Subject: Tool half for our robot tool changers

Our handling robots change their own tools. We have the robot halves. We now need the other half, the passive tool side of a ball-lock tool changer, which stays on each tool and passes on air, power and signals. We expect 400 a year and aim for a works cost below 1,500 euros. Later tools will need other services on the same basic unit.

Tools weigh up to 300 kg. The coupling sees 2,700 N m of bending and 2,260 N m of twist, clamped with 31 kN. A tool must return within 0.02 mm. Please stay below 6 kg and within 400 x 180 x 60 mm, fittings included.

The tool bolts on to ISO 9409-1-125. The robot's half needs:
- a 106 mm opening, where twelve 19 mm balls spread under a 45-degree shoulder, which starts 6.5 mm below the mating face and runs out to 118 mm;
- seats for two 13.5 mm pins, in opposite corners, 63.5 mm from the axis both ways;
- something for two inductive switches to see, at 58 mm in the other corners;
- two 12 mm air openings, 47 mm apart and 92 mm from the axis, which its nozzles enter by 8 mm;
- on the opposite side, 19 signal and 7 power contacts in two groups, 63 mm apart and 153 mm from the axis.

Air is at 6.9 bar. One line leaves by 10 mm tube, the second is for later. A parked tool must keep its air. At 24 V we need two 9 A circuits, Ethernet, and a tool number that is set by hand and read from outside. The tool may be released only in its stand, whose safety switch has an M12 plug. No single fault may unlock it.

Expect coolant mist and dust. A 100 N tug on a cable or hose must not open any joint.

# The design

**What the lock does to the plate**

I start with the balls. At 31 kN each of the twelve carries 2.6 kN along the axis, and 3.65 kN square to the 45-degree shoulder. For a 19 mm ball on flat steel that is a contact pressure of about 4.7 GPa, a little less in a hollow cone. The usual static limit for full-hard bearing steel is 4.2 GPa, so aluminium is out, and under a plain cone even hard steel would show faint marks. At the full bending load plus the tool's weight it would dent, with 5.7 GPa.

The shoulder is therefore hollowed to a radius of 14 mm where the balls bear, which leaves 3.2 GPa clamped and 3.8 GPa with bending and weight. The hollow is 4.9 mm wide and lies at 45 degrees in its middle, 9.5 mm below the mating face. I take the balls to bear there, within 0.25 mm.

The whole plate could be steel. As aluminium it weighs about 1.3 kg, as steel about 3.7 kg, and that takes the unit from 5.2 to 7.6 kg, over the limit. So the body is aluminium 7075-T6 and the shoulder sits in a separate ring, the race. I choose 100Cr6 at 60 HRC, since hardening stainless 420 stays softer. It rusts, so it needs thin chrome, which isn't in the model yet. It is turned and tapped soft, hardened, then ground where it fits and where the balls bear.

The race is 146.4 mm outside and 20 mm thick, and stands 0.5 mm above the body. The robot's half therefore rests on ground steel, and the clamping force closes within the race. Twelve M8 x 30 screws hold it from the back on a 132.5 mm circle, with 16.5 mm in the thread. Bending puts 2 x 2,700 / (12 x 0.06625) = 6.8 kN on the worst screw. If I add the full clamping force and the tool's weight, it carries 9.6 kN, or 263 MPa on 36.6 mm². Class 8.8 proof stress is 580 MPa. The preload must stay above those 9.6 kN; the torque for it and the screws' fatigue are still to be worked out.

**Finding the robot's pins**

The race has 0.1 mm of play in its seat, so it doesn't locate the tool. Two hardened bushings do. With 22 mm bushings at 63.5 mm and 5 mm of metal outside them, the body becomes 159 mm square. Two round holes would bind on any error in pin spacing, so one is 1 mm longer along the diagonal. Two steel plugs in the other corners are the targets for the robot's switches. Twist puts 2,260 / 0.18 = 12.6 kN on each pin, about 25 MPa on average in the aluminium behind the bushing.

The body is milled from plate. The tool's two dowel holes hold it on its fixture while the race seat and the bushing bores are cut, which ties the tool to the robot's pins directly. Ten M10 threads and two 10 mm dowel holes take the tool. A turned disc in the back gives it the 80 mm recess, 8 mm deep, and closes the ball cavity with a 2 mm web and a blind rubber grommet in its middle.

**Services beside the plate**

One large plate could carry everything. It would be a 159 x 321 x 45 mm block of 7075, 6.4 kg before cutting, and every other mix of services would need a new one. I put the same ledge in all four flats instead: two M6 threads, two 5 mm dowel holes, and a recess below. Any module hangs on any flat. The price is a wall of only 1.75 mm between ledge and race bore.

The air block bolts straight on. An electrical housing bolted straight on would have its contacts 96.7 mm from the axis, 56 mm short. A housing 123.5 mm long would reach, but would fit only this robot half. A plain 56 mm spacer that repeats the ledge leaves the housing usable on any flat.

This arm is where a tug matters. At the front socket, 153.5 mm from the plate, 100 N makes 15.4 N m. The lip screws work on a lever of about 7 mm against that. A flat cleat across the bottom of the joint works on 42 mm and sees only 365 N, so the spacer and the housing each get one. The short air block does without. With the tug at the elbow its M6 screws see 100 x 79.8 / 7.3 / 2 = 0.55 kN each, against 6.6 kN of preload at 7.9 N m.

The blocks are aluminium 6061-T6, milled and anodised. At 400 a year, and with the cost aim, I don't want casting dies for parts whose joints, bores and threads must be milled anyway.

**Air that stays in**

Bought check valves in the hoses would keep the air, but leave the openings full of dust. I close them at the face, with a poppet in each 12 mm opening that the nozzle pushes down 8 mm. A nitrile ring on its head closes on a flat seat. The spring, 1.4 mm stainless wire with six active coils, has a rate of about 3.2 N/mm: 25 N shut and 50 N open. The seat's mouth is 12.6 mm wide, so trapped air adds at least 0.69 x 125 = 86 N to the closing force. Poppet and spring go in from below, and a brass cap with an M18 x 1.5 thread guides the stem and stops the stroke.

The G3/8 ports leave through the outer face. An elbow underneath would make the unit 78 mm high. One port takes a swivelling push-in elbow, the other a plug.

**Twenty-six contacts and one way to unlock**

The contact pins are brass under gold, in two insulating blocks. Moulded blocks would need a tool for 400 of each a year, so I turn them from phenolic laminate and drill them. An O-ring and potting resin keep mist out of the wiring, and a slot to the side drains each well.

The end cover carries the board, the two front receptacles, the number switches behind a window, and the stand's socket on one side. The housing is 133 mm wide, so that this socket, which stands out 13 mm, ends level with the plate. The front receptacles have their inserts on the board, which saves wiring them.

For the release, a single relay could weld shut. Two force-guided relays, one in the valve's plus and one in its minus, are pulled in by the stand switch's two channels and report back. They stand 25.5 mm high on the back of the board. In a housing of 42.5 mm they would find no room among the plugs and wires, so it is 67.5 mm long. The two valve lines lie on pins at opposite rims of the block.

**Putting it together**

Bushings and targets are pressed in, then come race, disc, spacer and cleat. The contact pins, all but a spare one, get their wires on the bench before potting. One wire earths the housing; the others end in two plugs on service loops, so the cover can stand 45 mm off while they are pushed on. The finished electrical module goes on the spacer, and the air module goes opposite. A module comes off with two M6 screws, plus its cleat if it has one. To change the race, or to reach the spacer's cleat behind a wide tool flange, the tool must come off.

**Against the brief**

- Payload 300 kg: met for a tool that hangs on the axis, with 0.25 kN more on each race screw. Off the axis it counts as bending, below.
- Clamping, 31 kN: met by the screws, and by the ball seat. Each ball bears on an ellipse with half axes of 1.03 and 0.53 mm, so the pressure is 1.5 x 3,650 / (π x 1.03 x 0.53) = 3.2 GPa, under the usual static limit. The seat's life is to be tested.
- Bending, 2,700 N m: met by the screws' static strength, but missed by the clamping. It balances only 31 x 73 = 2,263 N m, or 2,048 N m less the tool's weight. Beyond that the tool tips about the race's far edge and the faces part. To keep them shut takes 2,700 / 73 + 2.9 = 40 kN, and I must ask you whether the robot's half can give that. With bending and weight the worst ball carries 2,915,000 x 129 / (12 x (73² + 56²/2)) = 4.5 kN, or 6.43 kN square to the shoulder. With half axes of 1.25 and 0.64 mm that is 1.5 x 6,430 / (π x 1.25 x 0.64) = 3.8 GPa, against a limit of 4.2 GPa. That is too close to count as met until the balls' uneven sharing is worked out. This is the weakest spot. Before any unit carries a tool, the lock must pass a test with the robot's half at the full bending load.
- Twist, 2,260 N m: met in the body, even if the tool's two dowels take it alone, with 18 kN each and about 120 MPa in their holes, against a yield strength of about 460 MPa. The pins' contact on the slotted bushing's flanks is to be tested.
- Return within 0.02 mm: to be tested.
- Mass: met, estimated at 5.2 kg. The solid spacer is about 1 kg of that; I leave it solid to save machining.
- Size: met. 388 mm long, 159 mm wide, and 54 mm high with the elbow turned straight up.
- Tool face and robot interface: met by the sizes above, with the air openings 47 mm apart and 92.2 mm from the axis, and the contact groups 63.2 and 152.7 mm, but not yet for the nozzles' depth. The poppets stop at the same 8 mm, so the caps' bosses must be shortened by the nozzles' tolerance, which I need from you. Whether the balls bear within 0.25 mm of the hollow's middle, and still draw the tool home, is to be tested.
- Air at 6.9 bar, kept while parked: to be leak-tested on each module; the elbow is rated for 10 bar.
- Two 9 A circuits and Ethernet: not shown. The power receptacle is rated for just 9 A, so the heat in contacts, wires and board tracks must be worked out first; then both are to be tested coupled.
- Tool number: met by two 16-step switches, seen through the window and read on eight lines, but the window must come off to set it.
- Release only in the stand: to be tested. The circuit is planned to withstand one bridge or one welded contact, since each relay opens one of the valve's two lines and the valve needs both. Before any tool is carried, each single fault must be tried on a coupled unit.
- Mist and dust: to be tested.
- 100 N tug: met at the module joints, with 100 x 153.5 / 42 = 365 N on the spacer's cleat, or 2.4 MPa between its holes against a yield strength of about 240 MPa; the tube's grip in the elbow is to be tested.
- Other services later: met by the common ledge.
- 1,500 euros: not costed; parts and hours must be priced before release. Milling and turning from stock, 7075 only in the body, and bought connectors, screws and fittings serve it.

design.py (build123d, millimetres) builds the pieces and their assembly, and ends with product, the parts list, where each made piece names the folder of its shop programs. Its other words: bodies: what moves as one, the first standing still; joins: how the copies of a body hold; joints: a tree, each at 0 in the pose drawn; holds_by: the pair that keeps a setting, or hand, or load; stops: copies that meet at the end of a range; springs: their two ends; cables: drawn only; order: each copy with the way it comes from, and how far; show: about six seconds of the product at work; stands: false if it is held, hung or bolted down; mounted: what a wall, door or bench holds; part_of: the larger machine; in_place: wound, tied or threaded where it sits; carries: the load of its use; yearly: how many are made in a year; spec: the ratings, loads, sizes and flows of such a product; tools: tool points with their payload. Part 1 of 2:

FILE: design.py
"""Tool half of a 300 kg ball-lock robot tool changer, with an air module, a spacer and an electrical module."""

import math
from collections import namedtuple

from build123d import *


# Threads: major diameter, pitch, tap drill, clearance hole
Thread = namedtuple("Thread", "d pitch core clear")
M3 = Thread(3, 0.5, 2.5, 3.4)
M4 = Thread(4, 0.7, 3.3, 4.5)
M5 = Thread(5, 0.8, 4.2, 5.5)
M6 = Thread(6, 1, 5, 6.6)
M8 = Thread(8, 1.25, 6.8, 9)
M10 = Thread(10, 1.5, 8.5, 11)
M14 = Thread(14, 1, 13, None)
M18 = Thread(18, 1.5, 16.5, None)
M20 = Thread(20, 1.5, 18.5, None)
G3_8 = Thread(16.66, 1.337, 15.25, None)  # ISO 228
DRILL_POINT = 140
PITCHES_UNDER_TAP = 2
LEAD = 0.3  # lead-in of seats and dowel holes
EDGE = 0.5  # chamfer of the blocks' outer edges
CORNER_R = 1
DOWEL_D, DOWEL_PRESS_D, DOWEL_SLIP_D = 5, 4.98, 5.1  # the pin, and the under- and oversize reamers
RING_CORD, GROOVE_W, GROOVE_DEPTH = 1.5, 2.1, 1.2  # the grooves squeeze a standing O-ring by a fifth
RING_LEAD = 0.6  # lead-in of a bore, wider than the O-ring that enters it

# Body
PLATE_W, PLATE_H = 159, 45
HALF = PLATE_W / 2
SEAT_D, SEAT_Z = 146.5, 25.5
CAVITY_R, FLOOR_Z = 59, 16
FLOOR_R = CAVITY_R - (SEAT_Z - FLOOR_Z)
PILOT_D = 80
TOOL_CIRCLE_R = 62.5  # ISO 9409-1-125
TOOL_DOWEL_ANGLES = (30, 210)
TOOL_BOLT_ANGLES = [a for a in range(0, 360, 30) if a not in TOOL_DOWEL_ANGLES]
TOOL_DOWEL_D, TOOL_DOWEL_DEPTH = 10, 15
SCRIBE_DEPTH = 0.25

# Ledge and lip: the flat lies on y = 0, the race's axis at y = HALF
LEDGE_HALF, LEDGE_Z, LEDGE_ARC_R, LEDGE_CORNER_R = 44.5, 32, 75, 3.2
LEDGE_BEVEL, BEVEL_HALF, BEVEL_RUNOUT_R = 1.5, 41.3, 2
SCALLOP_R, SCALLOP_DEPTH = 5, 0.9
LEDGE_SCREWS = [(-36.5, 6), (36.5, 6)]
LEDGE_DOWELS = [(-28, 4.5), (28, 4.5)]
LEDGE_THREAD_DEPTH, LEDGE_DOWEL_DEPTH = 12, 10.5
LIP_HALF, LIP_ARC_R, LIP_CORNER_R = 44.2, 75.6, 2.9
LIP_BORE_D, LIP_BORE_DEPTH = 10.5, 6.5
RELIEF_R, RELIEF_END = 3.25, (46.4, -1.4)
RELIEF_START = (LIP_HALF + RELIEF_R, 3)
LIP_DOWEL_Z, LIP_DOWEL_L = 24, 20

# Cleats: flat straps that tie a module's foot to the flat
RECESS_W, CLEAT_SEAT_Z, STEP_DEPTH = 64, 3.8, 13.8
RECESS_DEPTH, RECESS_R = 10, 3.2
CLEAT_W, CLEAT_T, CLEAT_BACK, CLEAT_FRONT, CLEAT_R = 62, 3.5, 13, 9.5, 3
CLEAT_XS, MODULE_ROW_Y, FLAT_ROW_Y = (-24, 0, 24), -7, 4
CLEAT_DRAW = 0.1  # the countersinks lie so much closer than the threads, so the heads draw the foot tight
CLEAT_THREAD_DEPTH, CLEAT_SINK_D = 8, 9

RACE_D, RACE_BORE_D, RACE_MOUTH = SEAT_D - 0.1, 106, 2.3
RACE_T, RACE_LAND_Z = 20, 13.5
RACE_SLOPE = CAVITY_R - RACE_BORE_D / 2  # the balls bear here, at 45 degrees
BALL_SEAT_R, BALL_SEAT_TURN = 14, 10  # the hollow that hugs the 19 mm balls: its radius, and half of its angle
RACE_SCREW_R, RACE_SCREWS, RACE_SCREW_START = 66.25, 12, 15
RACE_BORE_FOR_HEAD_D, RACE_SCREW_Z = 14, 12

# Bushings and sensor targets
BUSHING_AT, BUSHING_D, BUSHING_BORE_D = 63.5, 22, 13.5
BUSHING_L, BUSHING_KNOCKOUT_D = 25, 15
BUSHING_MOUTH, SLOT_MOUTH, BUSHING_SLOT = 1, 0.5, 1
MARK_R, MARK_DEPTH = 1, 0.3
TARGET_AT, TARGET_D, TARGET_CHAMFER = 58, 11, 1
TARGET_L, TARGET_KNOCKOUT_D = 8, M6.clear
BUSHING_FIT_D, TARGET_FIT_D = BUSHING_D + 0.05, TARGET_D + 0.04  # pressed in; the targets gain 0.01 in plating
BUSHING_FREE_BORE_D = BUSHING_BORE_D + 0.01  # as ground; the bore closes to its size when the bushing is pressed in
NOSE_L, NOSE_DROP = 1.5, 0.4  # their 15 degree lead

# Pilot disc
DISC_TOP_Z = 10
DISC_SEAT_D, DISC_H, GROMMET_SEAT_D = 100, 9.8, 17
DISC_WEB = 2  # leaves the tool's recess of ISO 9409-1-125, 80 H7 x 8
DISC_D = DISC_SEAT_D - 0.08
DISC_SCREW_R, DISC_SCREWS, DISC_DOWEL_ANGLE = 45, 6, -45
DISC_BORE_FOR_HEAD_D, DISC_GRIP, DISC_DOWEL_L = 7.5, 4.5, 10

# Blind snap-in grommet; its lip ends inside the disc's web, clear of the tool's recess
GROMMET_D, GROMMET_FLANGE_T, GROMMET_BORE_D = 18.5, 2.5, 9
GROMMET_HOLE_D, GROMMET_PANEL_T, GROMMET_LIP_D, GROMMET_LIP_T = 12, 0.8, 15, 1

# Spacer
SPACER_L = 56
BRACKET_HOLES = [(-73.5, 16), (73.5, 16)]
BRACKET_THREAD_DEPTH = 10

# Air module
AIR_W, AIR_L, AIR_Z = 96, 38, 4.5
VALVE_X, VALVE_Y, VALVE_BORE_D = 23.5, -12.7, 12
VALVE_SEAT_Z, VALVE_TRAVEL = 41.5, 8  # open, the seal lies below the crown of the port
PORT_Z, PORT_THREAD_DEPTH = 28, 13  # G3/8 of ISO 228
CAP_SEAT_D, CAP_FLANGE_D, CAP_FLANGE_T = 22, 21.5, 2.5
CAP_GLAND_D, CAP_NECK_D, CAP_NECK_L, CAP_H = 18.8, 15.6, 3, 11.5
CAP_THREAD_DEPTH, CAP_THREAD_START = 15, 1
CAP_BOSS_D, CAP_GUIDE_D, CAP_VENT_D, CAP_VENT_Z = 10, 6, 1.6, 12.5
CAP_KEY, CAP_KEY_DEPTH, CAP_KEY_PILOT_D, CAP_KEY_PILOT_DEPTH = 8, 5, 8.2, 6.5
POPPET_D = VALVE_BORE_D - 0.08
POPPET_HEAD_D, POPPET_HEAD_T, POPPET_STEM_L = 14.5, 1.75, 13
FACE_SEAL_BORE_D, FACE_SEAL_T, FACE_SEAL_R = 9.5, 2, 0.5  # vulcanised onto the head, and keyed under the nose
FACE_SEAL_SQUEEZE = 0.25  # by the spring alone
POPPET_NOSE_L = PLATE_H - VALVE_SEAT_Z - FACE_SEAL_SQUEEZE
POPPET_SEAL_Z = -POPPET_NOSE_L - FACE_SEAL_T
POPPET_UNDER_Z = POPPET_SEAL_Z - POPPET_HEAD_T
POPPET_STEM_D = CAP_GUIDE_D - 0.25  # free enough for a cap that only its thread centres
CAP_BOSS_Z = PLATE_H + POPPET_UNDER_Z - VALVE_TRAVEL - AIR_Z
CAP_GUIDE_DEPTH = POPPET_STEM_L + 1.5
SPRING_D, SPRING_WIRE, SPRING_COILS, SPRING_FREE = 13.5, 1.4, 6, 30  # 25 N shut, 50 N open
SPRING_L = PLATE_H + POPPET_UNDER_Z - AIR_Z - CAP_H

# Push-in elbow and port plug
ELBOW_ANGLE, ELBOW_KNEE, ELBOW_REACH = 26, 28.5, 25.5
ELBOW_HEX, ELBOW_HEX_H, ELBOW_HEX_TURN, ELBOW_FLANGE_D, ELBOW_FLANGE_T = 17, 13.5, 25, 21, 3
ELBOW_SLEEVE_D, ELBOW_SLEEVE_L, ELBOW_NECK_D, ELBOW_NECK_L, ELBOW_BLEND = 16.5, 6, 13, 6.5, 3
ELBOW_HEAD_D, ELBOW_HEAD_END, ELBOW_MOUTH, ELBOW_RING_D, ELBOW_RING_T = 17.5, 14, 21, 16.5, 1.7
ELBOW_TUBE_D, ELBOW_COLLAR_D, ELBOW_COLLAR_TRAVEL, ELBOW_SEAM = 10, 15.5, 1, 0.2
ELBOW_THREAD_L, ELBOW_BORE_D, ELBOW_SPIGOT_D, ELBOW_SPIGOT_L, ELBOW_TUBE_STOP, ELBOW_CLAW_L = 8, 7, 9, 5, 6, 4.5
ELBOW_CORD, ELBOW_GROOVE_W, ELBOW_GROOVE_DEPTH = 1.2, 1.6, 0.95
PLUG_HEAD_D, PLUG_HEAD_T, PLUG_L, PLUG_NECK_L, PLUG_KEY, PLUG_KEY_DEPTH = 22, 3, 12, 2, 8, 7.5  # DIN 908 G3/8
PLUG_SEAL_D, PLUG_SEAL_BORE_D, PLUG_SEAL_T = 21, 17.2, 1.5  # DIN 7603

# Electrical housing
HOUSING_W, HOUSING_L = 133, 67.5
RELAY_ROOM = 25  # the part of that length that the relays take, between the cover and the wires' lanes
BLOCK_X, BLOCK_Y = 31.6, -17.2
WELL_D, BLOCK_TOP_Z, DRAIN_W = 34.5, 40.3, 4.8
BLOCK_FLANGE_T, BLOCK_BORE_D = 4, 25
WELL_Z = BLOCK_TOP_Z - BLOCK_FLANGE_T
KEY_PIN_R, KEY_HOLE_D = 14, 1.8
POCKET_W, POCKET_R, POCKET_Z, MOUTH_TOP_Z, ROOF_Z, SHELF_Z = 111, 7, 7, 38, 28.5, 15.5
POCKETS = [(POCKET_Z, MOUTH_TOP_Z, 31.5), (POCKET_Z, ROOF_Z, 52.5), (SHELF_Z, ROOF_Z, 63.5)]  # bottom, top, depth
SEAL_OFFSET = 3  # from the pocket to the middle of the seal groove
COVER_SCREWS = [(x, z) for x in (-62, 62) for z in (4.5, 40.5)]
COVER_THREAD_DEPTH = 11
MOUTH_WALL_Y = POCKETS[0][2] - HOUSING_L  # takes the earth screw and the blocks' set screws
EARTH_SCREW, EARTH_THREAD_DEPTH = (46, 32.8), 9
SET_SCREW_Z, SET_SCREW_L, SET_SCREW_KEY, DOG_D, DOG_L = 31.5, 6, 1.5, 2, 1.5  # ISO 4028 M3

# Contact blocks and pins
BLOCK_FLANGE_D, BLOCK_D, BLOCK_RIM = WELL_D - 0.3, BLOCK_BORE_D - 0.1, 0.6
BLOCK_H, BLOCK_WEB, BLOCK_HOLLOW_D = 13, 7.5, 21
BLOCK_GROOVE_Z = -4.8  # the O-ring lies below the clocking pin's hole
DOG_GROOVE_W, DOG_GROOVE_D = 2.1, 23.3  # takes the set screw's point
SIGNAL_RINGS = [(0, 1), (5.1, 8), (9.25, 10)]  # radius, count
POWER_RINGS = [(0, 1), (8, 6)]
Pin = namedtuple("Pin", "head_d head_h hole_d tail_d tail_l cup_d wire_d")
SIGNAL_PIN = Pin(2.5, 3.7, 1.8, 1.5, 3, 0.8, 1)
POWER_PIN = Pin(4.7, 4.5, 3.5, 2.8, 3.5, 1.8, 1.7)
SIGNAL_TIP_R, POWER_TIP_R = 1.1, 0.4
PIN_PLAY, PIN_LEAD = 0.05, 1  # the shanks slip in and are bonded, so the laminate is under no strain
PIN_CUP_FLOOR, PIN_CUP_OPEN = 0.5, 1.8  # half of the solder cup's wall is cut away

# Clocking pin ISO 8752 1.5 x 8
SPRING_PIN_D = 1.5  # nominal diameter: that of the drilled hole
SPRING_PIN_L = 8  # length
SPRING_PIN_WALL = 0.3  # wall thickness
SPRING_PIN_CHAMFER = 0.35  # length of the tapered ends
SPRING_PIN_SLOT = 0.18  # slot width, fitted

# Earth tag M4
SOLDER_TAG_HOLE = 4.3  # screw hole
SOLDER_TAG_RING = 7  # ring's outside diameter
SOLDER_TAG_T = 0.3  # sheet thickness
SOLDER_TAG_BEND = 5.5  # from the screw to the bend
SOLDER_TAG_TAIL = 8.5  # from the bend to the tail's end
SOLDER_TAG_WIDE = 3.5  # tail width
SOLDER_TAG_EYE = 1.6  # wire eye
SOLDER_TAG_ANGLE = 45  # the tail's rise from flat
WASHER_D, WASHER_T, WASHER_TEETH, WASHER_GAP = 8, 0.5, 8, 1  # DIN 6797 A; it bites through the anodising under the tag

# End cover
COVER_T, COVER_GRIP = 19.5, 11
NOTCH, NOTCH_R = 10, 4
COVER_DECK = 9
MID_Z = PLATE_H / 2
POWER_SOCKET_X, DATA_SOCKET_X, SIDE_SOCKET_Y = -41.2, -10, -9.5
SIDE_THREAD_DEPTH, SIDE_WAY_D, SIDE_WAY_DEPTH = 10, 9, 19
WINDOW_X, WINDOW_W, WINDOW_H, WINDOW_T, WINDOW_R = 31.6, 50.5, 43, 6.35, 3.5  # 1/4 inch sheet
WINDOW_SCREWS = [(x, y) for x in (-22, 22) for y in (-18, 18)]
WINDOW_THREAD_DEPTH, OPENING_W, OPENING_H = 7, 38, 16
PAD_W, PAD_T = 13, 3.5  # takes the lug of the tool's earth strap
INSERT_L, INSERT_SLOT, PAD_THREAD_DEPTH = 8, 0.8, 9.5  # the insert locks in the thread's run-out

# Receptacles; the M12 faces are those of IEC 61076-2-101
# The two in the front are two-piece: the shell screws into the cover, and the insert stands on the board and slides into it.
Socket = namedtuple("Socket", "thread head_d nose_d head_l flats mate_d insert_d proud contact_d tail_d contacts")
M12_SPOTS = [(-1.77, 1.77), (1.77, 1.77), (1.77, -1.77), (-1.77, -1.77)]  # contacts 1 to 4
DATA_SOCKET = Socket(M14, 17.5, 13.4, 9, 16, 12, 8.2, 1.5, 1.4, 1, M12_SPOTS)
STAND_SOCKET = DATA_SOCKET._replace(head_l=11.5, contacts=[*M12_SPOTS, (0, 0)])
POWER_SOCKET = Socket(M20, 24.5, 24.5, 5.6, 23, 17, 14.3, 4, 2.6, 1.6, [(0, 4.4), (-4.2, 1.4), (-2.6, -3.6), (2.6, -3.6), (4.2, 1.4)])
SOCKET_COLLAR, SOCKET_KEY_W = 1.5, 1
SOCKET_CORD, SOCKET_GROOVE_W, SOCKET_GROOVE_DEPTH = 1, 1.3, 0.8  # the O-rings under the collar and round the insert
SOCKET_THREAD_L, SOCKET_TAIL, SOCKET_MATE_L, CONTACT_WALL, CONTACT_SUNK = 7, 3.5, 9, 0.2, 1
INSERT_PLAY, INSERT_SEAL_Z, BOARD_TAIL, TAIL_PLAY = 0.3, -3.5, 2.6, 0.2

# Receptacle, tool-number and interlock board
BOARD_LEFT, BOARD_RIGHT, BOARD_H, BOARD_T, BOARD_R, BOARD_HOLE_D = -54, 50, 30, 1.6, 5, 3.2
BOARD_HOLES = [(-25, -2), (-50.5, 9.5), (46, 10.5), (46, -10.5)]  # the first earths the cover
STANDOFF_L, STANDOFF_STUD, STANDOFF_AF, STANDOFF_THREAD_DEPTH = 5, 6, 5.5, 7.5
BOARD_BEHIND = COVER_T - COVER_DECK + STANDOFF_L  # from the cover's front
SWITCH_W, SWITCH_L, SWITCH_H, SWITCH_FLOOR, ROTOR_D, ROTOR_H = 10, 8, 5.5, 2, 7, 4.5
LEG_PITCH, LEG_SPAN, LEG_SIZE = 2.54, 9.5, (0.6, 1.6, 0.3)
ARROW, ARROW_DEPTH = [(-0.4, -2.6), (0.4, -2.6), (0.4, 1), (1.2, 1), (0, 2.9), (-1.2, 1), (-0.4, 1)], 1.5
SWITCHES = [(27.5, 0), (39.5, 0)]
RELAY_W, RELAY_L, RELAY_H, RELAY_PIN_D = 12.6, 29, 25.5, 0.9
RELAYS = [(4, 0), (17.5, 0)]  # on the board's back, between the signal and stand headers
RELAY_PINS = [(x, y) for x in (-3.75, 3.75) for y in (-11, 0, 11)]
Header = namedtuple("Header", "at columns rows pitch width height floor post_d post_h plug_h wire_d")
SIGNAL_HEADER = Header((-17, -10.5), 10, 2, 2, 5, 6, 1.5, 0.55, 5.5, 8, SIGNAL_PIN.wire_d)
STAND_HEADER = SIGNAL_HEADER._replace(at=(36.5, -10.5), columns=4, rows=1, width=4.5)
POWER_HEADER = Header((-39.2, -9.7), 5, 1, 3.96, 7, 9.4, 3.2, 1.5, 10.9, 16.5, POWER_PIN.wire_d)  # its solder joints lie clear of the power insert's foot
HEADER_END, HEADER_WALL, HEADER_KEY_W = 2, 0.6, 2

# Which contact pin goes to each way of the plugs, from way 1 on
# The two lines to the unlock valve, pins 10 and 15, lie at opposite rims, 15 mm from their feeds; pin 10 has no 24 V neighbour.
SIGNAL_WAYS = [(15, "VALVE_MINUS"), (14, "ID0"), (16, "ID1"), (6, "ID2"), (5, "ID3"), (7, "ID4"), (13, "ID5"), (17, "UNLOCK_PLUS"), (4, "ID6"), (1, "ID7"),
               (8, "CHECK1"), (12, "UNLOCK_MINUS"), (18, "CHECK2"), (2, "EARTH"), (3, "RXN"), (11, "RXP"), (9, "TXN"), (19, "TXP"), (10, "VALVE_PLUS")]
POWER_WAYS = [(4, "EARTH"), (6, "SENSOR_PLUS"), (1, "GND"), (7, "ACTUATOR_MINUS"), (3, "ACTUATOR_PLUS")]
BOND_PIN = 5  # power pin 2 is spare

UP = (Align.CENTER, Align.CENTER, Align.MIN)
DOWN = (Align.CENTER, Align.CENTER, Align.MAX)
TO_FRONT, TO_BACK, TO_RIGHT, TO_LEFT, TO_FLOOR = (90, 0, 0), (-90, 0, 0), (0, 90, 0), (0, -90, 0), (180, 0, 0)


def polar(radius, angle):
    return radius * math.cos(math.radians(angle)), radius * math.sin(math.radians(angle))


def ring_spots(rings):
    return [polar(radius, 90 + 360 * k / count) for radius, count in rings for k in range(count)]


def drill_depth(thread, depth):
    return depth + PITCHES_UNDER_TAP * thread.pitch


def ledge_corner(half, arc_r, corner_r):
    """Centre of the right-hand corner of a ledge or lip, and where the corner runs into the curve round the race."""
    x = half - corner_r
    y = HALF - math.sqrt((arc_r + corner_r) ** 2 - x**2)
    share = arc_r / (arc_r + corner_r)
    return (x, y), (x * share, HALF + (y - HALF) * share)


RACE_SPOTS = [polar(RACE_SCREW_R, RACE_SCREW_START + 360 * k / RACE_SCREWS) for k in range(RACE_SCREWS)]
DISC_SPOTS = [polar(DISC_SCREW_R, 360 * k / DISC_SCREWS) for k in range(DISC_SCREWS)]
DISC_DOWEL = polar(DISC_SCREW_R, DISC_DOWEL_ANGLE)
TOOL_BOLTS = [polar(TOOL_CIRCLE_R, a) for a in TOOL_BOLT_ANGLES]
TOOL_DOWELS = [polar(TOOL_CIRCLE_R, a) for a in TOOL_DOWEL_ANGLES]
BUSHINGS = [(-BUSHING_AT, BUSHING_AT), (BUSHING_AT, -BUSHING_AT)]
MODULE_CLEAT_THREADS, FLAT_CLEAT_THREADS = ([(x, y) for x in CLEAT_XS] for y in (MODULE_ROW_Y, FLAT_ROW_Y))
CLEAT_HOLES = [(x, y) for y in (MODULE_ROW_Y + CLEAT_DRAW / 2, FLAT_ROW_Y - CLEAT_DRAW / 2) for x in CLEAT_XS]
TARGETS = [(TARGET_AT, TARGET_AT), (-TARGET_AT, -TARGET_AT)]
VALVES = [(-VALVE_X, VALVE_Y), (VALVE_X, VALVE_Y)]
WELLS = [(-BLOCK_X, BLOCK_Y), (BLOCK_X, BLOCK_Y)]
SET_SCREWS = [(x, SET_SCREW_Z) for x, _ in WELLS]
SIGNAL_SPOTS, POWER_SPOTS = ring_spots(SIGNAL_RINGS), ring_spots(POWER_RINGS)
FLATS = [Rot(0, 0, a) * Pos(0, -HALF, 0) for a in (0, 90, 180, 270)]


# ---------------------------------------------------------------- features that several pieces share

def turned(*profile):
    """A solid of revolution about z from (radius, z) points."""
    with BuildPart() as solid:
        with BuildSketch(Plane.XZ):
            Polygon(*profile, align=None)
        revolve(axis=Axis.Z)
    return solid.part


def point_length(d):
    return d / 2 / math.tan(math.radians(DRILL_POINT / 2))


def bore(d, depth, lead=0.0, pointed=False):
    """A hole down from z = 0, with a lead-in."""
    mouth = [(d / 2 + lead, 0), (d / 2, -lead)] if lead else [(d / 2, 0)]
    return turned((0, 0), *mouth, (d / 2, -depth), (0, -depth - pointed * point_length(d)))


def tapped(thread, depth, pointed=True):
    """A blind thread down from z = 0, with the tap drill's run-on."""
    r, core, end = thread.d / 2, thread.core / 2, drill_depth(thread, depth)
    return turned((0, 0), (r, 0), (r, -depth), (core, -depth), (core, -end), (0, -end - pointed * point_length(thread.core)))


def spots(points, z, turn=(0, 0, 0)):
    return [Location((x, y, z), turn) for x, y in points]


def face_spots(points, y, turn=TO_FRONT):
    return [Location((x, y, z), turn) for x, z in points]


def slab(width, length, z0, z1, y=0.0):
    """A block with round upright corners and chamfered top and bottom edges."""
    with BuildPart() as block:
        with BuildSketch(Plane.XY.offset(z0)):
            with Locations((0, y)):
                RectangleRounded(width, length, CORNER_R)
        extrude(amount=z1 - z0)
        chamfer(block.edges().group_by(Axis.Z)[0] + block.edges().group_by(Axis.Z)[-1], EDGE)
    return block.part


def tongue(half, arc_r, corner_r):
    """The outline of a ledge or of the lip that lies on it."""
    (_, y), blend = ledge_corner(half, arc_r, corner_r)
    with BuildSketch(Plane.XY.offset(LEDGE_Z)) as outline:
        with BuildLine():
            Polyline((-half, y), (-half, -EDGE), (half, -EDGE), (half, y))
            RadiusArc((half, y), blend, -corner_r)
            ThreePointArc(blend, (0, HALF - arc_r), (-blend[0], blend[1]))
            RadiusArc((-blend[0], blend[1]), (-half, y), -corner_r)
        make_face()
    return outline.sketch


def ledge():
    """What is cut from a flat to take a module: the ledge with its threads and dowel holes, and the cleat's recess with its own."""
    with BuildPart() as cut:
        extrude(tongue(LEDGE_HALF, LEDGE_ARC_R, LEDGE_CORNER_R), amount=PLATE_H - LEDGE_Z, dir=(0, 0, 1))
        with BuildSketch(Plane.XY.offset(LEDGE_Z)):
            with Locations((0, LEDGE_BEVEL - BEVEL_RUNOUT_R)):
                SlotCenterToCenter(2 * BEVEL_HALF, 2 * BEVEL_RUNOUT_R)
        extrude(amount=-LEDGE_BEVEL - 0.2, taper=45)
        with Locations((0, SCALLOP_DEPTH - SCALLOP_R, LEDGE_Z)):
            Cylinder(SCALLOP_R, LEDGE_BEVEL, align=DOWN)
        with BuildSketch(Plane.XY.offset(LEDGE_Z)):
            Rectangle(2 * (LEDGE_HALF + CORNER_R), 2 * CORNER_R)
            with Locations(*[(side * (LEDGE_HALF + CORNER_R), CORNER_R) for side in (-1, 1)]):
                Circle(CORNER_R, mode=Mode.SUBTRACT)
        extrude(amount=PLATE_H - LEDGE_Z)  # rounds the corners at the ledge's mouth
        with Locations(*spots(LEDGE_SCREWS, LEDGE_Z)):
            add(tapped(M6, LEDGE_THREAD_DEPTH))
        with Locations(*spots(LEDGE_DOWELS, LEDGE_Z)):
            add(bore(DOWEL_SLIP_D, LEDGE_DOWEL_DEPTH, LEAD, pointed=True))
        with BuildSketch():
            RectangleRounded(RECESS_W, 2 * RECESS_DEPTH, RECESS_R)
        extrude(amount=CLEAT_SEAT_Z)
        with Locations(*spots(FLAT_CLEAT_THREADS, CLEAT_SEAT_Z, TO_FLOOR)):
            add(tapped(M4, CLEAT_THREAD_DEPTH))
    return cut.part


def module(width, length, z0=0.0):
    """A module's block with its lip: root reliefs, counterbored screw holes and reamed dowel holes."""
    with BuildPart() as block:
        add(slab(width, length, z0, PLATE_H, -length / 2))
        extrude(tongue(LIP_HALF, LIP_ARC_R, LIP_CORNER_R), amount=PLATE_H - LEDGE_Z, dir=(0, 0, 1))
        with BuildSketch(Plane.XY.offset(LEDGE_Z)):
            for side in (-1, 1):
                start, end = (Vector(side * x, y) for x, y in (RELIEF_START, RELIEF_END))
                SlotCenterPoint((start + end) / 2, end, 2 * RELIEF_R)
        extrude(amount=PLATE_H - LEDGE_Z, dir=(0, 0, 1), mode=Mode.SUBTRACT)
        with Locations(*spots(LEDGE_SCREWS, PLATE_H)):
            CounterBoreHole(M6.clear / 2, LIP_BORE_D / 2, LIP_BORE_DEPTH, PLATE_H - LEDGE_Z)
        with Locations(*spots(LEDGE_DOWELS, PLATE_H)):
            add(bore(DOWEL_PRESS_D, PLATE_H - LEDGE_Z, LEAD), mode=Mode.SUBTRACT)
    return block.part


def band(width, height, radius, wide):
    """A closed strip, wide across, along a rounded rectangle."""
    with BuildSketch() as strip:
        RectangleRounded(width + wide, height + wide, radius + wide / 2)
        RectangleRounded(width - wide, height - wide, radius - wide / 2, mode=Mode.SUBTRACT)
    return strip.sketch


COVER_SEAL = (POCKET_W + 2 * SEAL_OFFSET, MOUTH_TOP_Z - POCKET_Z + 2 * SEAL_OFFSET, POCKET_R + SEAL_OFFSET)
WINDOW_SEAL = (OPENING_W + 2 * SEAL_OFFSET, OPENING_H + 3 * SEAL_OFFSET, OPENING_H / 2 + SEAL_OFFSET)


# ---------------------------------------------------------------- tool plate

def make_body():
    with BuildPart() as body:
        add(slab(PLATE_W, PLATE_W, 0, PLATE_H))
        add(turned((0, 0), (DISC_SEAT_D / 2 + EDGE, 0), (DISC_SEAT_D / 2, EDGE), (DISC_SEAT_D / 2, DISC_TOP_Z), (PILOT_D / 2, DISC_TOP_Z),
                   (PILOT_D / 2, FLOOR_Z), (FLOOR_R, FLOOR_Z), (CAVITY_R, SEAT_Z), (SEAT_D / 2, SEAT_Z), (SEAT_D / 2, PLATE_H - LEAD),
                   (SEAT_D / 2 + LEAD, PLATE_H), (0, PLATE_H)), mode=Mode.SUBTRACT)
        with Locations(*FLATS):
            add(ledge(), mode=Mode.SUBTRACT)
        with Locations(*spots(RACE_SPOTS, 0, TO_FLOOR)):
            CounterBoreHole(M8.clear / 2, RACE_BORE_FOR_HEAD_D / 2, RACE_SCREW_Z, SEAT_Z)
        with Locations(*spots(TOOL_BOLTS, 0, TO_FLOOR)):
            Hole(M10.d / 2, SEAT_Z)
        with Locations(*spots(TOOL_DOWELS, 0, TO_FLOOR)):
            add(bore(TOOL_DOWEL_D, TOOL_DOWEL_DEPTH, LEAD, pointed=True), mode=Mode.SUBTRACT)
        with Locations(*spots(DISC_SPOTS, DISC_TOP_Z, TO_FLOOR)):
            Hole(M4.d / 2, FLOOR_Z - DISC_TOP_Z)
        with Locations(*spots([DISC_DOWEL], DISC_TOP_Z, TO_FLOOR)):
            add(bore(DOWEL_SLIP_D, FLOOR_Z - DISC_TOP_Z, LEAD), mode=Mode.SUBTRACT)
        with Locations(*spots(BUSHINGS, PLATE_H)):
            add(bore(BUSHING_D, BUSHING_L, LEAD), mode=Mode.SUBTRACT)
            Hole(BUSHING_KNOCKOUT_D / 2, PLATE_H)
        with Locations(*spots(TARGETS, PLATE_H)):
            add(bore(TARGET_D, TARGET_L, LEAD), mode=Mode.SUBTRACT)
            Hole(TARGET_KNOCKOUT_D / 2, PLATE_H)
        with BuildSketch(Plane(origin=(*polar(SEAT_D / 2 - 1, -45), PLATE_H), x_dir=(1, 1, 0), z_dir=(1, -1, 0))):
            Rectangle(SCRIBE_DEPTH * math.sqrt(2), SCRIBE_DEPTH * math.sqrt(2), rotation=45)
        extrude(amount=HALF, mode=Mode.SUBTRACT)  # the slotted bushing is set to this line
    return body.part


def ball_seat():
    """Outer end, middle and inner end of the hollow in the locking shoulder; its middle lies on the 45 degree slope."""
    middle = Vector((CAVITY_R + RACE_BORE_D / 2) / 2, RACE_LAND_Z - RACE_SLOPE / 2)
    centre = middle - Vector(*polar(BALL_SEAT_R, 45))
    return [centre + Vector(*polar(BALL_SEAT_R, 45 + turn)) for turn in (-BALL_SEAT_TURN, 0, BALL_SEAT_TURN)]


def make_race():
    r, inside, seat = RACE_D / 2, RACE_BORE_D / 2, ball_seat()
    with BuildPart() as race:
        with BuildSketch(Plane.XZ):
            with BuildLine():
                ThreePointArc(*seat)
                Polyline(seat[2], (inside, RACE_LAND_Z), (inside, RACE_T - RACE_MOUTH), (inside + RACE_MOUTH, RACE_T), (r - LEAD, RACE_T), (r, RACE_T - LEAD),
                         (r, EDGE), (r - EDGE, 0), (CAVITY_R, 0), (CAVITY_R, RACE_LAND_Z - RACE_SLOPE), seat[0])
            make_face()
        revolve(axis=Axis.Z)
        with Locations(*spots(RACE_SPOTS, RACE_T)):
            CounterSinkHole(M8.d / 2, M8.d / 2 + LEAD, RACE_T, 90)
    return race.part


def pressed_outside(d, length, top_chamfer):
    """The outside of a piece that is pressed in, from its face at z = 0 to its lead."""
    r = d / 2
    return [(r - top_chamfer, 0), (r, -top_chamfer), (r, NOSE_L - length), (r - NOSE_DROP, -length)]


def make_round_bushing():
    r = BUSHING_FREE_BORE_D / 2
    with BuildPart() as bushing:
        add(turned(*pressed_outside(BUSHING_FIT_D, BUSHING_L, LEAD), (r, -BUSHING_L), (r, -BUSHING_MOUTH), (r + BUSHING_MOUTH, 0)))
    return bushing.part


def make_slotted_bushing():
    with BuildPart() as bushing:
        add(turned((0, 0), *pressed_outside(BUSHING_FIT_D, BUSHING_L, LEAD), (0, -BUSHING_L)))
        with BuildSketch():
            SlotCenterToCenter(BUSHING_SLOT, BUSHING_FREE_BORE_D)
        extrude(amount=-BUSHING_L, mode=Mode.SUBTRACT)
        with BuildSketch():
            SlotCenterToCenter(BUSHING_SLOT, BUSHING_FREE_BORE_D + 2 * SLOT_MOUTH)
        extrude(amount=-2 * SLOT_MOUTH, taper=45, mode=Mode.SUBTRACT)  # lead-in for the pin
        with Locations(Location((0, 0, MARK_R - MARK_DEPTH), TO_RIGHT)):
            Cylinder(MARK_R, 2 * BUSHING_D, mode=Mode.SUBTRACT)  # shows which way the slot lies
    return bushing.part


def make_sensor_target():
    with BuildPart() as target:
        add(turned((0, 0), *pressed_outside(TARGET_FIT_D, TARGET_L, TARGET_CHAMFER), (0, -TARGET_L)))
    return target.part


def make_pilot_disc():
    r, pilot, seat, hole = DISC_D / 2, PILOT_D / 2, GROMMET_SEAT_D / 2, GROMMET_HOLE_D / 2
    with BuildPart() as disc:
        add(turned((hole, 0), (r - EDGE, 0), (r, -EDGE), (r, -DISC_H), (pilot + EDGE, -DISC_H), (pilot, EDGE - DISC_H), (pilot, -DISC_WEB),
                   (seat, -DISC_WEB), (seat, -GROMMET_PANEL_T), (hole, -GROMMET_PANEL_T)))
        with Locations(*spots(DISC_SPOTS, -DISC_H, TO_FLOOR)):
            CounterBoreHole(M4.clear / 2, DISC_BORE_FOR_HEAD_D / 2, DISC_H - DISC_GRIP, DISC_H)
        with Locations(DISC_DOWEL):
            Hole(DOWEL_PRESS_D / 2, DISC_H)
    return disc.part


# ---------------------------------------------------------------- spacer and cleat

def make_spacer():
    with BuildPart() as spacer:
        add(module(PLATE_W, SPACER_L))
        with Locations((0, -SPACER_L, 0)):
            add(ledge(), mode=Mode.SUBTRACT)
        with BuildSketch():
            RectangleRounded(RECESS_W, 2 * STEP_DEPTH, RECESS_R)
        extrude(amount=CLEAT_SEAT_Z, mode=Mode.SUBTRACT)
        with Locations(*spots(MODULE_CLEAT_THREADS, CLEAT_SEAT_Z, TO_FLOOR)):
            add(tapped(M4, CLEAT_THREAD_DEPTH), mode=Mode.SUBTRACT)
        with Locations(*face_spots(BRACKET_HOLES, -SPACER_L)):
            add(tapped(M5, BRACKET_THREAD_DEPTH), mode=Mode.SUBTRACT)
    return spacer.part


def make_cleat():
    with BuildPart() as cleat:
        with BuildSketch():
            with Locations((0, (CLEAT_FRONT - CLEAT_BACK) / 2)):
                RectangleRounded(CLEAT_W, CLEAT_FRONT + CLEAT_BACK, CLEAT_R)
        extrude(amount=CLEAT_T)
        with Locations(*spots(CLEAT_HOLES, 0, TO_FLOOR)):
            CounterSinkHole(M4.clear / 2, CLEAT_SINK_D / 2, CLEAT_T, 90)
    return cleat.part


# ---------------------------------------------------------------- air module

def make_air_block():
    neck_z, thread_z = AIR_Z + CAP_FLANGE_T, AIR_Z + CAP_THREAD_DEPTH
    with BuildPart() as block:
        add(module(AIR_W, AIR_L, AIR_Z))
        with Locations(*VALVES):
            add(turned((0, AIR_Z), (CAP_SEAT_D / 2, AIR_Z), (CAP_SEAT_D / 2, neck_z), (CAP_GLAND_D / 2 + RING_LEAD, neck_z), (CAP_GLAND_D / 2, neck_z + RING_LEAD),
                       (CAP_GLAND_D / 2, neck_z + CAP_NECK_L), (M18.d / 2, neck_z + CAP_NECK_L), (M18.d / 2, thread_z), (M18.core / 2, thread_z),
                       (M18.core / 2, VALVE_SEAT_Z), (VALVE_BORE_D / 2 + LEAD, VALVE_SEAT_Z), (VALVE_BORE_D / 2, VALVE_SEAT_Z + LEAD),
                       (VALVE_BORE_D / 2, PLATE_H - LEAD), (VALVE_BORE_D / 2 + LEAD, PLATE_H), (0, PLATE_H)), mode=Mode.SUBTRACT)
        with Locations(*face_spots([(x, PORT_Z) for x, _ in VALVES], -AIR_L)):
            add(bore(G3_8.d, PORT_THREAD_DEPTH), mode=Mode.SUBTRACT)
            add(bore(G3_8.core, AIR_L + VALVE_Y, pointed=True), mode=Mode.SUBTRACT)
    return block.part


def make_poppet():
    nose, root, head, stem = POPPET_D / 2, FACE_SEAL_BORE_D / 2, POPPET_HEAD_D / 2, POPPET_STEM_D / 2
    end = POPPET_UNDER_Z - POPPET_STEM_L
    with BuildPart() as poppet:
        add(turned((0, 0), (nose - LEAD, 0), (nose, -LEAD), (nose, -POPPET_NOSE_L), (root, -POPPET_NOSE_L), (root, POPPET_SEAL_Z), (head, POPPET_SEAL_Z),
                   (head, POPPET_UNDER_Z), (stem, POPPET_UNDER_Z), (stem, end + EDGE), (stem - EDGE, end), (0, end)))
    return poppet.part


def make_poppet_seal():
    with BuildPart() as seal:
        with Locations((0, 0, POPPET_SEAL_Z)):
            Cylinder(POPPET_HEAD_D / 2, FACE_SEAL_T, align=UP)
        fillet(seal.edges().group_by(Axis.Z)[-1], FACE_SEAL_R)
        Hole(FACE_SEAL_BORE_D / 2)
    return seal.part


def make_valve_cap():
    neck_z, start = CAP_FLANGE_T + CAP_NECK_L, CAP_THREAD_START
    with BuildPart() as cap:
        add(turned((0, 0), (CAP_FLANGE_D / 2, 0), (CAP_FLANGE_D / 2, CAP_FLANGE_T), (CAP_NECK_D / 2, CAP_FLANGE_T), (CAP_NECK_D / 2, neck_z),
                   (M18.d / 2, neck_z), (M18.d / 2, CAP_H - start), (M18.d / 2 - start, CAP_H), (CAP_BOSS_D / 2, CAP_H),
                   (CAP_BOSS_D / 2, CAP_BOSS_Z - EDGE), (CAP_BOSS_D / 2 - EDGE, CAP_BOSS_Z), (0, CAP_BOSS_Z)))
        with Locations((0, 0, CAP_BOSS_Z)):
            add(bore(CAP_GUIDE_D, CAP_GUIDE_DEPTH, LEAD, pointed=True), mode=Mode.SUBTRACT)
        with Locations(Location((0, 0, CAP_VENT_Z), TO_RIGHT)):
            Cylinder(CAP_VENT_D / 2, 2 * CAP_BOSS_D, mode=Mode.SUBTRACT)  # vents the room under the stem
        with Locations(Location((0, 0, 0), TO_FLOOR)):
            add(bore(CAP_KEY_PILOT_D, CAP_KEY_PILOT_DEPTH, pointed=True), mode=Mode.SUBTRACT)
        with BuildSketch():
            RegularPolygon(CAP_KEY / 2, 6, major_radius=False)
        extrude(amount=CAP_KEY_DEPTH, mode=Mode.SUBTRACT)
    return cap.part


def make_valve_spring():
    with BuildPart() as spring:
        with BuildSketch():
            Circle(SPRING_D / 2)
            Circle(SPRING_D / 2 - SPRING_WIRE, mode=Mode.SUBTRACT)
        extrude(amount=SPRING_L)
    return spring.part


# ---------------------------------------------------------------- electrical module

def make_housing():
    with BuildPart() as housing:
        add(module(HOUSING_W, HOUSING_L + 2 * CORNER_R))
        split(bisect_by=Plane.XZ.offset(HOUSING_L), keep=Keep.BOTTOM)
        Box(2 * HOUSING_W, 2 * STEP_DEPTH, CLEAT_SEAT_Z, align=UP, mode=Mode.SUBTRACT)
        with Locations(*spots(MODULE_CLEAT_THREADS, CLEAT_SEAT_Z, TO_FLOOR)):
            add(tapped(M4, CLEAT_THREAD_DEPTH), mode=Mode.SUBTRACT)
        rim = Plane.XZ.offset(HOUSING_L)
        for bottom, top, depth in POCKETS:
            with BuildSketch(rim):
                with Locations((0, (bottom + top) / 2)):
                    RectangleRounded(POCKET_W, top - bottom, min(POCKET_R, (top - bottom) / 2 - EDGE))
            extrude(amount=-depth, mode=Mode.SUBTRACT)
        with BuildSketch(rim):
            with Locations((0, MID_Z)):
                add(band(*COVER_SEAL, GROOVE_W))
        extrude(amount=-GROOVE_DEPTH, mode=Mode.SUBTRACT)
        with Locations(*face_spots(COVER_SCREWS, -HOUSING_L)):
            add(tapped(M5, COVER_THREAD_DEPTH), mode=Mode.SUBTRACT)
        with Locations(*face_spots([EARTH_SCREW], MOUTH_WALL_Y)):
            add(tapped(M4, EARTH_THREAD_DEPTH), mode=Mode.SUBTRACT)
        with Locations(*face_spots(SET_SCREWS, MOUTH_WALL_Y)):
            add(bore(M3.d, BLOCK_Y - MOUTH_WALL_Y), mode=Mode.SUBTRACT)
        with Locations(*spots(WELLS, PLATE_H)):
            add(bore(WELL_D, PLATE_H - WELL_Z, LEAD), mode=Mode.SUBTRACT)
        with Locations(*spots(WELLS, WELL_Z)):
            add(bore(BLOCK_BORE_D, WELL_Z - ROOF_Z, RING_LEAD), mode=Mode.SUBTRACT)
            with Locations((0, KEY_PIN_R)):
                add(bore(SPRING_PIN_D, SPRING_PIN_L - BLOCK_FLANGE_T, pointed=True), mode=Mode.SUBTRACT)
        with Locations((-HOUSING_W / 2, BLOCK_Y, BLOCK_TOP_Z), (HOUSING_W / 2, BLOCK_Y, BLOCK_TOP_Z)):
            Box(HOUSING_W - 2 * BLOCK_X, DRAIN_W, PLATE_H, align=UP, mode=Mode.SUBTRACT)  # drains the wells
    return housing.part


BLOCK_GROOVE_D = BLOCK_BORE_D - 2 * GROOVE_DEPTH
DOG_GROOVE_Z = SET_SCREW_Z - BLOCK_TOP_Z - DOG_GROOVE_W / 2


def contact_block(points, pin):
    flange, root, body, dog = BLOCK_FLANGE_D / 2, BLOCK_GROOVE_D / 2, BLOCK_D / 2, DOG_GROOVE_D / 2
    dog_top = DOG_GROOVE_Z + DOG_GROOVE_W
    with BuildPart() as block:
        add(turned((0, 0), (flange - BLOCK_RIM, 0), (flange, -BLOCK_RIM), (flange, -BLOCK_FLANGE_T), (body, -BLOCK_FLANGE_T),
                   (body, BLOCK_GROOVE_Z), (root, BLOCK_GROOVE_Z), (root, BLOCK_GROOVE_Z - GROOVE_W), (body, BLOCK_GROOVE_Z - GROOVE_W),
                   (body, dog_top), (dog, dog_top), (dog, DOG_GROOVE_Z), (body, DOG_GROOVE_Z),
                   (body, EDGE - BLOCK_H), (body - EDGE, -BLOCK_H), (BLOCK_HOLLOW_D / 2, -BLOCK_H), (BLOCK_HOLLOW_D / 2, -BLOCK_WEB), (0, -BLOCK_WEB)))
        with Locations(*points):
            Hole(pin.hole_d / 2, BLOCK_WEB)
        with Locations((0, KEY_PIN_R)):
            Hole(KEY_HOLE_D / 2, BLOCK_FLANGE_T)
    return block.part


def make_signal_block():
    return contact_block(SIGNAL_SPOTS, SIGNAL_PIN)


def make_power_block():
    return contact_block(POWER_SPOTS, POWER_PIN)


def contact_pin(pin, tip_r):
    """A pin with its shoulder on z = 0: head, shank with a lead, and an open solder cup."""
    shank, tail, end = (pin.hole_d - PIN_PLAY) / 2, pin.tail_d / 2, -BLOCK_WEB - pin.tail_l
    with BuildPart() as contact:
        add(turned((0, pin.head_h), (pin.head_d / 2, pin.head_h), (pin.head_d / 2, 0), (shank, 0), (shank, PIN_LEAD - BLOCK_WEB), (tail, -BLOCK_WEB), (tail, end), (0, end)))
        fillet(contact.edges().group_by(Axis.Z)[-1], tip_r)
        with Locations(Location((0, 0, end), TO_FLOOR)):
            add(bore(pin.cup_d, pin.tail_l - PIN_CUP_FLOOR, pointed=True), mode=Mode.SUBTRACT)
        with Locations((0, tail, end)):
            Box(2 * pin.tail_d, pin.tail_d, PIN_CUP_OPEN, align=UP, mode=Mode.SUBTRACT)
    return contact.part


def make_signal_pin():
    return contact_pin(SIGNAL_PIN, SIGNAL_TIP_R)


def make_power_pin():
    return contact_pin(POWER_PIN, POWER_TIP_R)


STANDOFFS = [(x, MID_Z + y) for x, y in BOARD_HOLES]
WINDOW_THREADS = [(WINDOW_X + x, MID_Z + y) for x, y in WINDOW_SCREWS]
ON_PAD = Location((-HOUSING_W / 2 - PAD_T, SIDE_SOCKET_Y, MID_Z), TO_LEFT)

def make_end_cover():
    front = Plane.XZ.offset(COVER_T)
    with BuildPart() as cover:
        with BuildSketch(Plane.XZ):
            with Locations((0, MID_Z)):
                outline = Rectangle(HOUSING_W, PLATE_H)
                chamfer(outline.vertices(), EDGE)
        extrude(amount=COVER_T)
        chamfer(cover.edges().group_by(Axis.Y)[0], EDGE)
        with BuildSketch(front):
            with Locations((0, MID_Z)):
                with GridLocations(HOUSING_W, PLATE_H, 2, 2):
                    RectangleRounded(2 * NOTCH, 2 * NOTCH, NOTCH_R)
        extrude(amount=COVER_GRIP - COVER_T, mode=Mode.SUBTRACT)
        with Locations(*face_spots(COVER_SCREWS, -COVER_GRIP)):
            Hole(M5.clear / 2, COVER_GRIP)
        with BuildSketch(Plane.XZ):
            with Locations((0, MID_Z)):
                RectangleRounded(POCKET_W, MOUTH_TOP_Z - POCKET_Z, POCKET_R)
        extrude(amount=COVER_DECK, mode=Mode.SUBTRACT)
        with BuildSketch(front):
            with Locations((WINDOW_X, MID_Z)):
                SlotOverall(OPENING_W, OPENING_H)
            with Locations((POWER_SOCKET_X, MID_Z)):
                Circle(M20.d / 2)
            with Locations((DATA_SOCKET_X, MID_Z)):
                Circle(M14.d / 2)
        extrude(amount=-COVER_T, mode=Mode.SUBTRACT)
        with Locations(*face_spots(WINDOW_THREADS, -COVER_T)):
            add(tapped(M3, WINDOW_THREAD_DEPTH), mode=Mode.SUBTRACT)
        with Locations(*face_spots(STANDOFFS, -COVER_DECK, TO_BACK)):
            add(tapped(M3, STANDOFF_THREAD_DEPTH), mode=Mode.SUBTRACT)
        with Locations(Location((HOUSING_W / 2, SIDE_SOCKET_Y, MID_Z), TO_RIGHT)):
            add(tapped(M14, SIDE_THREAD_DEPTH, pointed=False), mode=Mode.SUBTRACT)
            add(bore(SIDE_WAY_D, SIDE_WAY_DEPTH, pointed=True), mode=Mode.SUBTRACT)
        with BuildSketch(Plane.YZ.offset(-HOUSING_W / 2)):
            with Locations((SIDE_SOCKET_Y, MID_Z)):
                RectangleRounded(PAD_W, PAD_W, CORNER_R)
        extrude(amount=-PAD_T)
        chamfer(cover.edges().group_by(Axis.X)[0], EDGE)
        with Locations(ON_PAD):
            add(tapped(M6, PAD_THREAD_DEPTH), mode=Mode.SUBTRACT)
    return cover.part


def make_window():
    with BuildPart() as window:
        with BuildSketch():
            RectangleRounded(WINDOW_W, WINDOW_H, WINDOW_R)
            with Locations(*WINDOW_SCREWS):
                Circle(M3.clear / 2, mode=Mode.SUBTRACT)
        extrude(amount=WINDOW_T)
        extrude(band(*WINDOW_SEAL, GROOVE_W), amount=GROOVE_DEPTH, mode=Mode.SUBTRACT)
    return window.part


def make_board():
    with BuildPart() as board:
        with BuildSketch():
            with Locations(((BOARD_LEFT + BOARD_RIGHT) / 2, 0)):
                RectangleRounded(BOARD_RIGHT - BOARD_LEFT, BOARD_H, BOARD_R)
            with Locations(*BOARD_HOLES):
                Circle(BOARD_HOLE_D / 2, mode=Mode.SUBTRACT)
            for x, size in ((POWER_SOCKET_X, POWER_SOCKET), (DATA_SOCKET_X, DATA_SOCKET)):
                with Locations(*[(x + u, v) for u, v in size.contacts]):
                    Circle((size.tail_d + TAIL_PLAY) / 2, mode=Mode.SUBTRACT)
            with Locations(*[(x + u, y + v) for x, y in RELAYS for u, v in RELAY_PINS]):
                Circle((RELAY_PIN_D + TAIL_PLAY) / 2, mode=Mode.SUBTRACT)
            for header in (SIGNAL_HEADER, STAND_HEADER, POWER_HEADER):
                with Locations(*[Vector(header.at) + cell for cell in header_spots(header)]):
                    Circle((header.post_d + TAIL_PLAY) / 2, mode=Mode.SUBTRACT)
        extrude(amount=BOARD_T)
    return board.part


# ---------------------------------------------------------------- bought parts

def key_socket(across_flats, top, depth):
    with BuildPart() as socket:
        with BuildSketch(Plane.XY.offset(top)):
            RegularPolygon(across_flats / 2, 6, major_radius=False)
        extrude(amount=-depth)
    return socket.part


def cap_screw(d, length):
    """ISO 4762."""
    head, key = {3: (5.5, 2.5), 4: (7, 3), 5: (8.5, 4), 6: (10, 5), 8: (13, 6)}[d]
    with BuildPart() as screw:
        add(turned((0, d), (head / 2 - d / 12, d), (head / 2, 0.9 * d), (head / 2, 0), (d / 2, 0), (d / 2, d / 10 - length), (0.4 * d, -length), (0, -length)))
        add(key_socket(key, d, 0.55 * d), mode=Mode.SUBTRACT)
    return screw.part


def countersunk_screw(length):
    """ISO 10642, M4."""
    d = M4.d
    with BuildPart() as screw:
        add(turned((0, 0), (1.12 * d, 0), (d / 2, -0.62 * d), (d / 2, d / 10 - length), (0.4 * d, -length), (0, -length)))
        add(key_socket(2.5, 0, 0.45 * d), mode=Mode.SUBTRACT)
    return screw.part


def pan_screw(length):
    """ISO 7045, M3."""
    with BuildPart() as screw:
        add(turned((0, 2.4), (2.8, 2.4), (2.8, 0), (1.5, 0), (1.5, 0.35 - length), (1.15, -length), (0, -length)))
        fillet(screw.edges().group_by(Axis.Z)[-1], 1.2)
        with BuildSketch(Plane.XY.offset(2.4)):
            Rectangle(3, 0.7)
            Rectangle(0.7, 3)
        extrude(amount=-1.5, mode=Mode.SUBTRACT)
    return screw.part


def make_set_screw():
    """ISO 4028, with the end of its dog point on z = 0."""
    r, core, dog = M3.d / 2, M3.core / 2, DOG_D / 2
    with BuildPart() as screw:
        add(turned((0, 0), (dog, 0), (dog, DOG_L), (r, DOG_L + r - dog), (r, SET_SCREW_L - r + core), (core, SET_SCREW_L), (0, SET_SCREW_L)))
        add(key_socket(SET_SCREW_KEY, SET_SCREW_L, DOG_D), mode=Mode.SUBTRACT)
    return screw.part


def dowel(d, length):
    """ISO 8734, in the middle of m6."""
    r = (d + 0.01) / 2
    return turned((0, 0), (r - d / 20, 0), (r, d / 6), (r, length - d / 12), (r - d / 12, length), (0, length))


def o_ring(inside_d, cord):
    with BuildPart() as ring:
        Torus((inside_d + cord) / 2, cord / 2)
    return ring.part


def laid_o_ring(width, height, radius):
    """An O-ring as it lies in a groove along a rounded rectangle."""
    with BuildPart() as ring:
        with BuildSketch(mode=Mode.PRIVATE) as way:
            RectangleRounded(width, height, radius)
        path = way.sketch.wires()[0]
        with BuildSketch(Plane(origin=path @ 0, z_dir=path % 0)):
            Circle(RING_CORD / 2)
        sweep(path=path)
    return ring.part


def make_grommet():
    flange, hole, lip, inside, end = GROMMET_D / 2, GROMMET_HOLE_D / 2, GROMMET_LIP_D / 2, GROMMET_BORE_D / 2, -GROMMET_PANEL_T - GROMMET_LIP_T
    with BuildPart() as grommet:
        add(turned((0, -GROMMET_PANEL_T), (inside, -GROMMET_PANEL_T), (inside, GROMMET_FLANGE_T), (flange, GROMMET_FLANGE_T), (flange, 0), (hole, 0),
                   (hole, -GROMMET_PANEL_T), (lip, -GROMMET_PANEL_T), (lip, LEAD + end), (hole, end), (0, end)))
        fillet(grommet.edges().group_by(Axis.Z)[-1], 0.6 * GROMMET_FLANGE_T)
    return grommet.part


def make_elbow_stud():
    r, flange, spigot, top = G3_8.d / 2, ELBOW_FLANGE_D / 2, ELBOW_SPIGOT_D / 2, ELBOW_HEX_H + ELBOW_SPIGOT_L
    with BuildPart() as stud:
        add(turned((0, -ELBOW_THREAD_L), (G3_8.core / 2, -ELBOW_THREAD_L), (r, G3_8.pitch / 2 - ELBOW_THREAD_L), (r, ELBOW_GROOVE_DEPTH), (r + ELBOW_GROOVE_W, ELBOW_GROOVE_DEPTH),
                   (r + ELBOW_GROOVE_W, 0), (flange, 0), (flange, ELBOW_FLANGE_T), (spigot, ELBOW_FLANGE_T), (spigot, top), (0, top)))
        with BuildSketch(Plane.XY.offset(ELBOW_FLANGE_T)):
            RegularPolygon(ELBOW_HEX / 2, 6, major_radius=False, rotation=ELBOW_HEX_TURN)
        extrude(amount=ELBOW_HEX_H - ELBOW_FLANGE_T)
        Hole(ELBOW_BORE_D / 2)
    return stud.part


ELBOW_OUTLET = Location((0, 0, ELBOW_KNEE), TO_RIGHT)


def make_elbow_body():
    sleeve, neck, head, tube, way = (d / 2 for d in (ELBOW_SLEEVE_D, ELBOW_NECK_D, ELBOW_HEAD_D, ELBOW_TUBE_D, ELBOW_BORE_D))
    foot, socket, claws = ELBOW_HEX_H + 0.1, ELBOW_SPIGOT_D / 2 + 0.05, ELBOW_MOUTH - ELBOW_CLAW_L - 1.5 * ELBOW_COLLAR_TRAVEL
    with BuildPart() as body:
        add(turned((0, foot), (sleeve, foot), (sleeve, foot + ELBOW_SLEEVE_L), (neck, foot + ELBOW_SLEEVE_L + ELBOW_BLEND), (neck, ELBOW_KNEE), (0, ELBOW_KNEE)))
        with Locations(ELBOW_OUTLET):
            Sphere(neck + 0.1)
            add(turned((0, 0), (neck, 0), (neck, ELBOW_NECK_L), (head - EDGE, ELBOW_NECK_L + ELBOW_BLEND / 2), (head, ELBOW_NECK_L + ELBOW_BLEND), (head, ELBOW_HEAD_END),
                       (ELBOW_RING_D / 2, ELBOW_MOUTH), (0, ELBOW_MOUTH)))
            add(turned((0, -2), (way + 0.2, -2), (way + 0.2, ELBOW_TUBE_STOP), (tube, ELBOW_TUBE_STOP), (tube, claws), (tube + 2, claws), (tube + 2, ELBOW_MOUTH),
                       (0, ELBOW_MOUTH)), mode=Mode.SUBTRACT)
        add(turned((0, foot), (socket, foot), (socket, foot + ELBOW_SPIGOT_L), (way, foot + ELBOW_SPIGOT_L), (way, ELBOW_KNEE), (0, ELBOW_KNEE)), mode=Mode.SUBTRACT)
    return body.part


def make_elbow_ring():
    inside, spigot, rim = ELBOW_TUBE_D / 2 + 1, ELBOW_TUBE_D / 2 + 2.01, ELBOW_RING_D / 2
    with BuildPart() as ring:
        with Locations(ELBOW_OUTLET * Pos(0, 0, ELBOW_MOUTH)):
            add(turned((inside, -ELBOW_CLAW_L), (spigot, -ELBOW_CLAW_L), (spigot, 0), (rim, 0), (rim, ELBOW_RING_T - EDGE), (rim - EDGE, ELBOW_RING_T), (inside, ELBOW_RING_T)))
            with Locations((0, 0, (ELBOW_RING_T - EDGE) / 2)):
                Torus(rim, ELBOW_SEAM, mode=Mode.SUBTRACT)
    return ring.part


def make_elbow_collar():
    tube, sleeve, rim = ELBOW_TUBE_D / 2, ELBOW_TUBE_D / 2 + 0.95, ELBOW_COLLAR_D / 2
    end, back = ELBOW_MOUTH - ELBOW_CLAW_L, ELBOW_MOUTH + ELBOW_RING_T + ELBOW_COLLAR_TRAVEL
    with BuildPart() as collar:
        with Locations(ELBOW_OUTLET):
            add(turned((tube, end), (sleeve, end), (sleeve, back), (rim, back), (rim, ELBOW_REACH - EDGE), (rim - EDGE, ELBOW_REACH),
                       (tube + LEAD, ELBOW_REACH), (tube, ELBOW_REACH - LEAD)))
    return collar.part


def make_port_plug():
    r, core, head = G3_8.d / 2, G3_8.core / 2 - EDGE, PLUG_HEAD_D / 2
    with BuildPart() as plug:
        add(turned((0, PLUG_HEAD_T), (head - EDGE, PLUG_HEAD_T), (head, PLUG_HEAD_T - EDGE), (head, 0), (core, 0), (core, -PLUG_NECK_L), (r, -PLUG_NECK_L),
                   (r, r - core - PLUG_L), (core, -PLUG_L), (0, -PLUG_L)))
        add(key_socket(PLUG_KEY, PLUG_HEAD_T, PLUG_KEY_DEPTH), mode=Mode.SUBTRACT)
    return plug.part


def make_plug_seal():
    with BuildPart() as seal:
        Cylinder(PLUG_SEAL_D / 2, PLUG_SEAL_T, align=UP)
        Hole(PLUG_SEAL_BORE_D / 2)
    return seal.part


def potting(points, pin):
    """Resin that fills the block's hollow: it seals the pins' holes, and holds the soldered joints and the wires' ends."""
    with BuildPart() as resin:
        with Locations((0, 0, -BLOCK_WEB)):
            Cylinder(BLOCK_HOLLOW_D / 2, BLOCK_H - BLOCK_WEB, align=DOWN)
        with Locations(*spots(points, -BLOCK_WEB)):
            CounterBoreHole(pin.wire_d / 2, pin.tail_d / 2, pin.tail_l, BLOCK_H - BLOCK_WEB)
    return resin.part
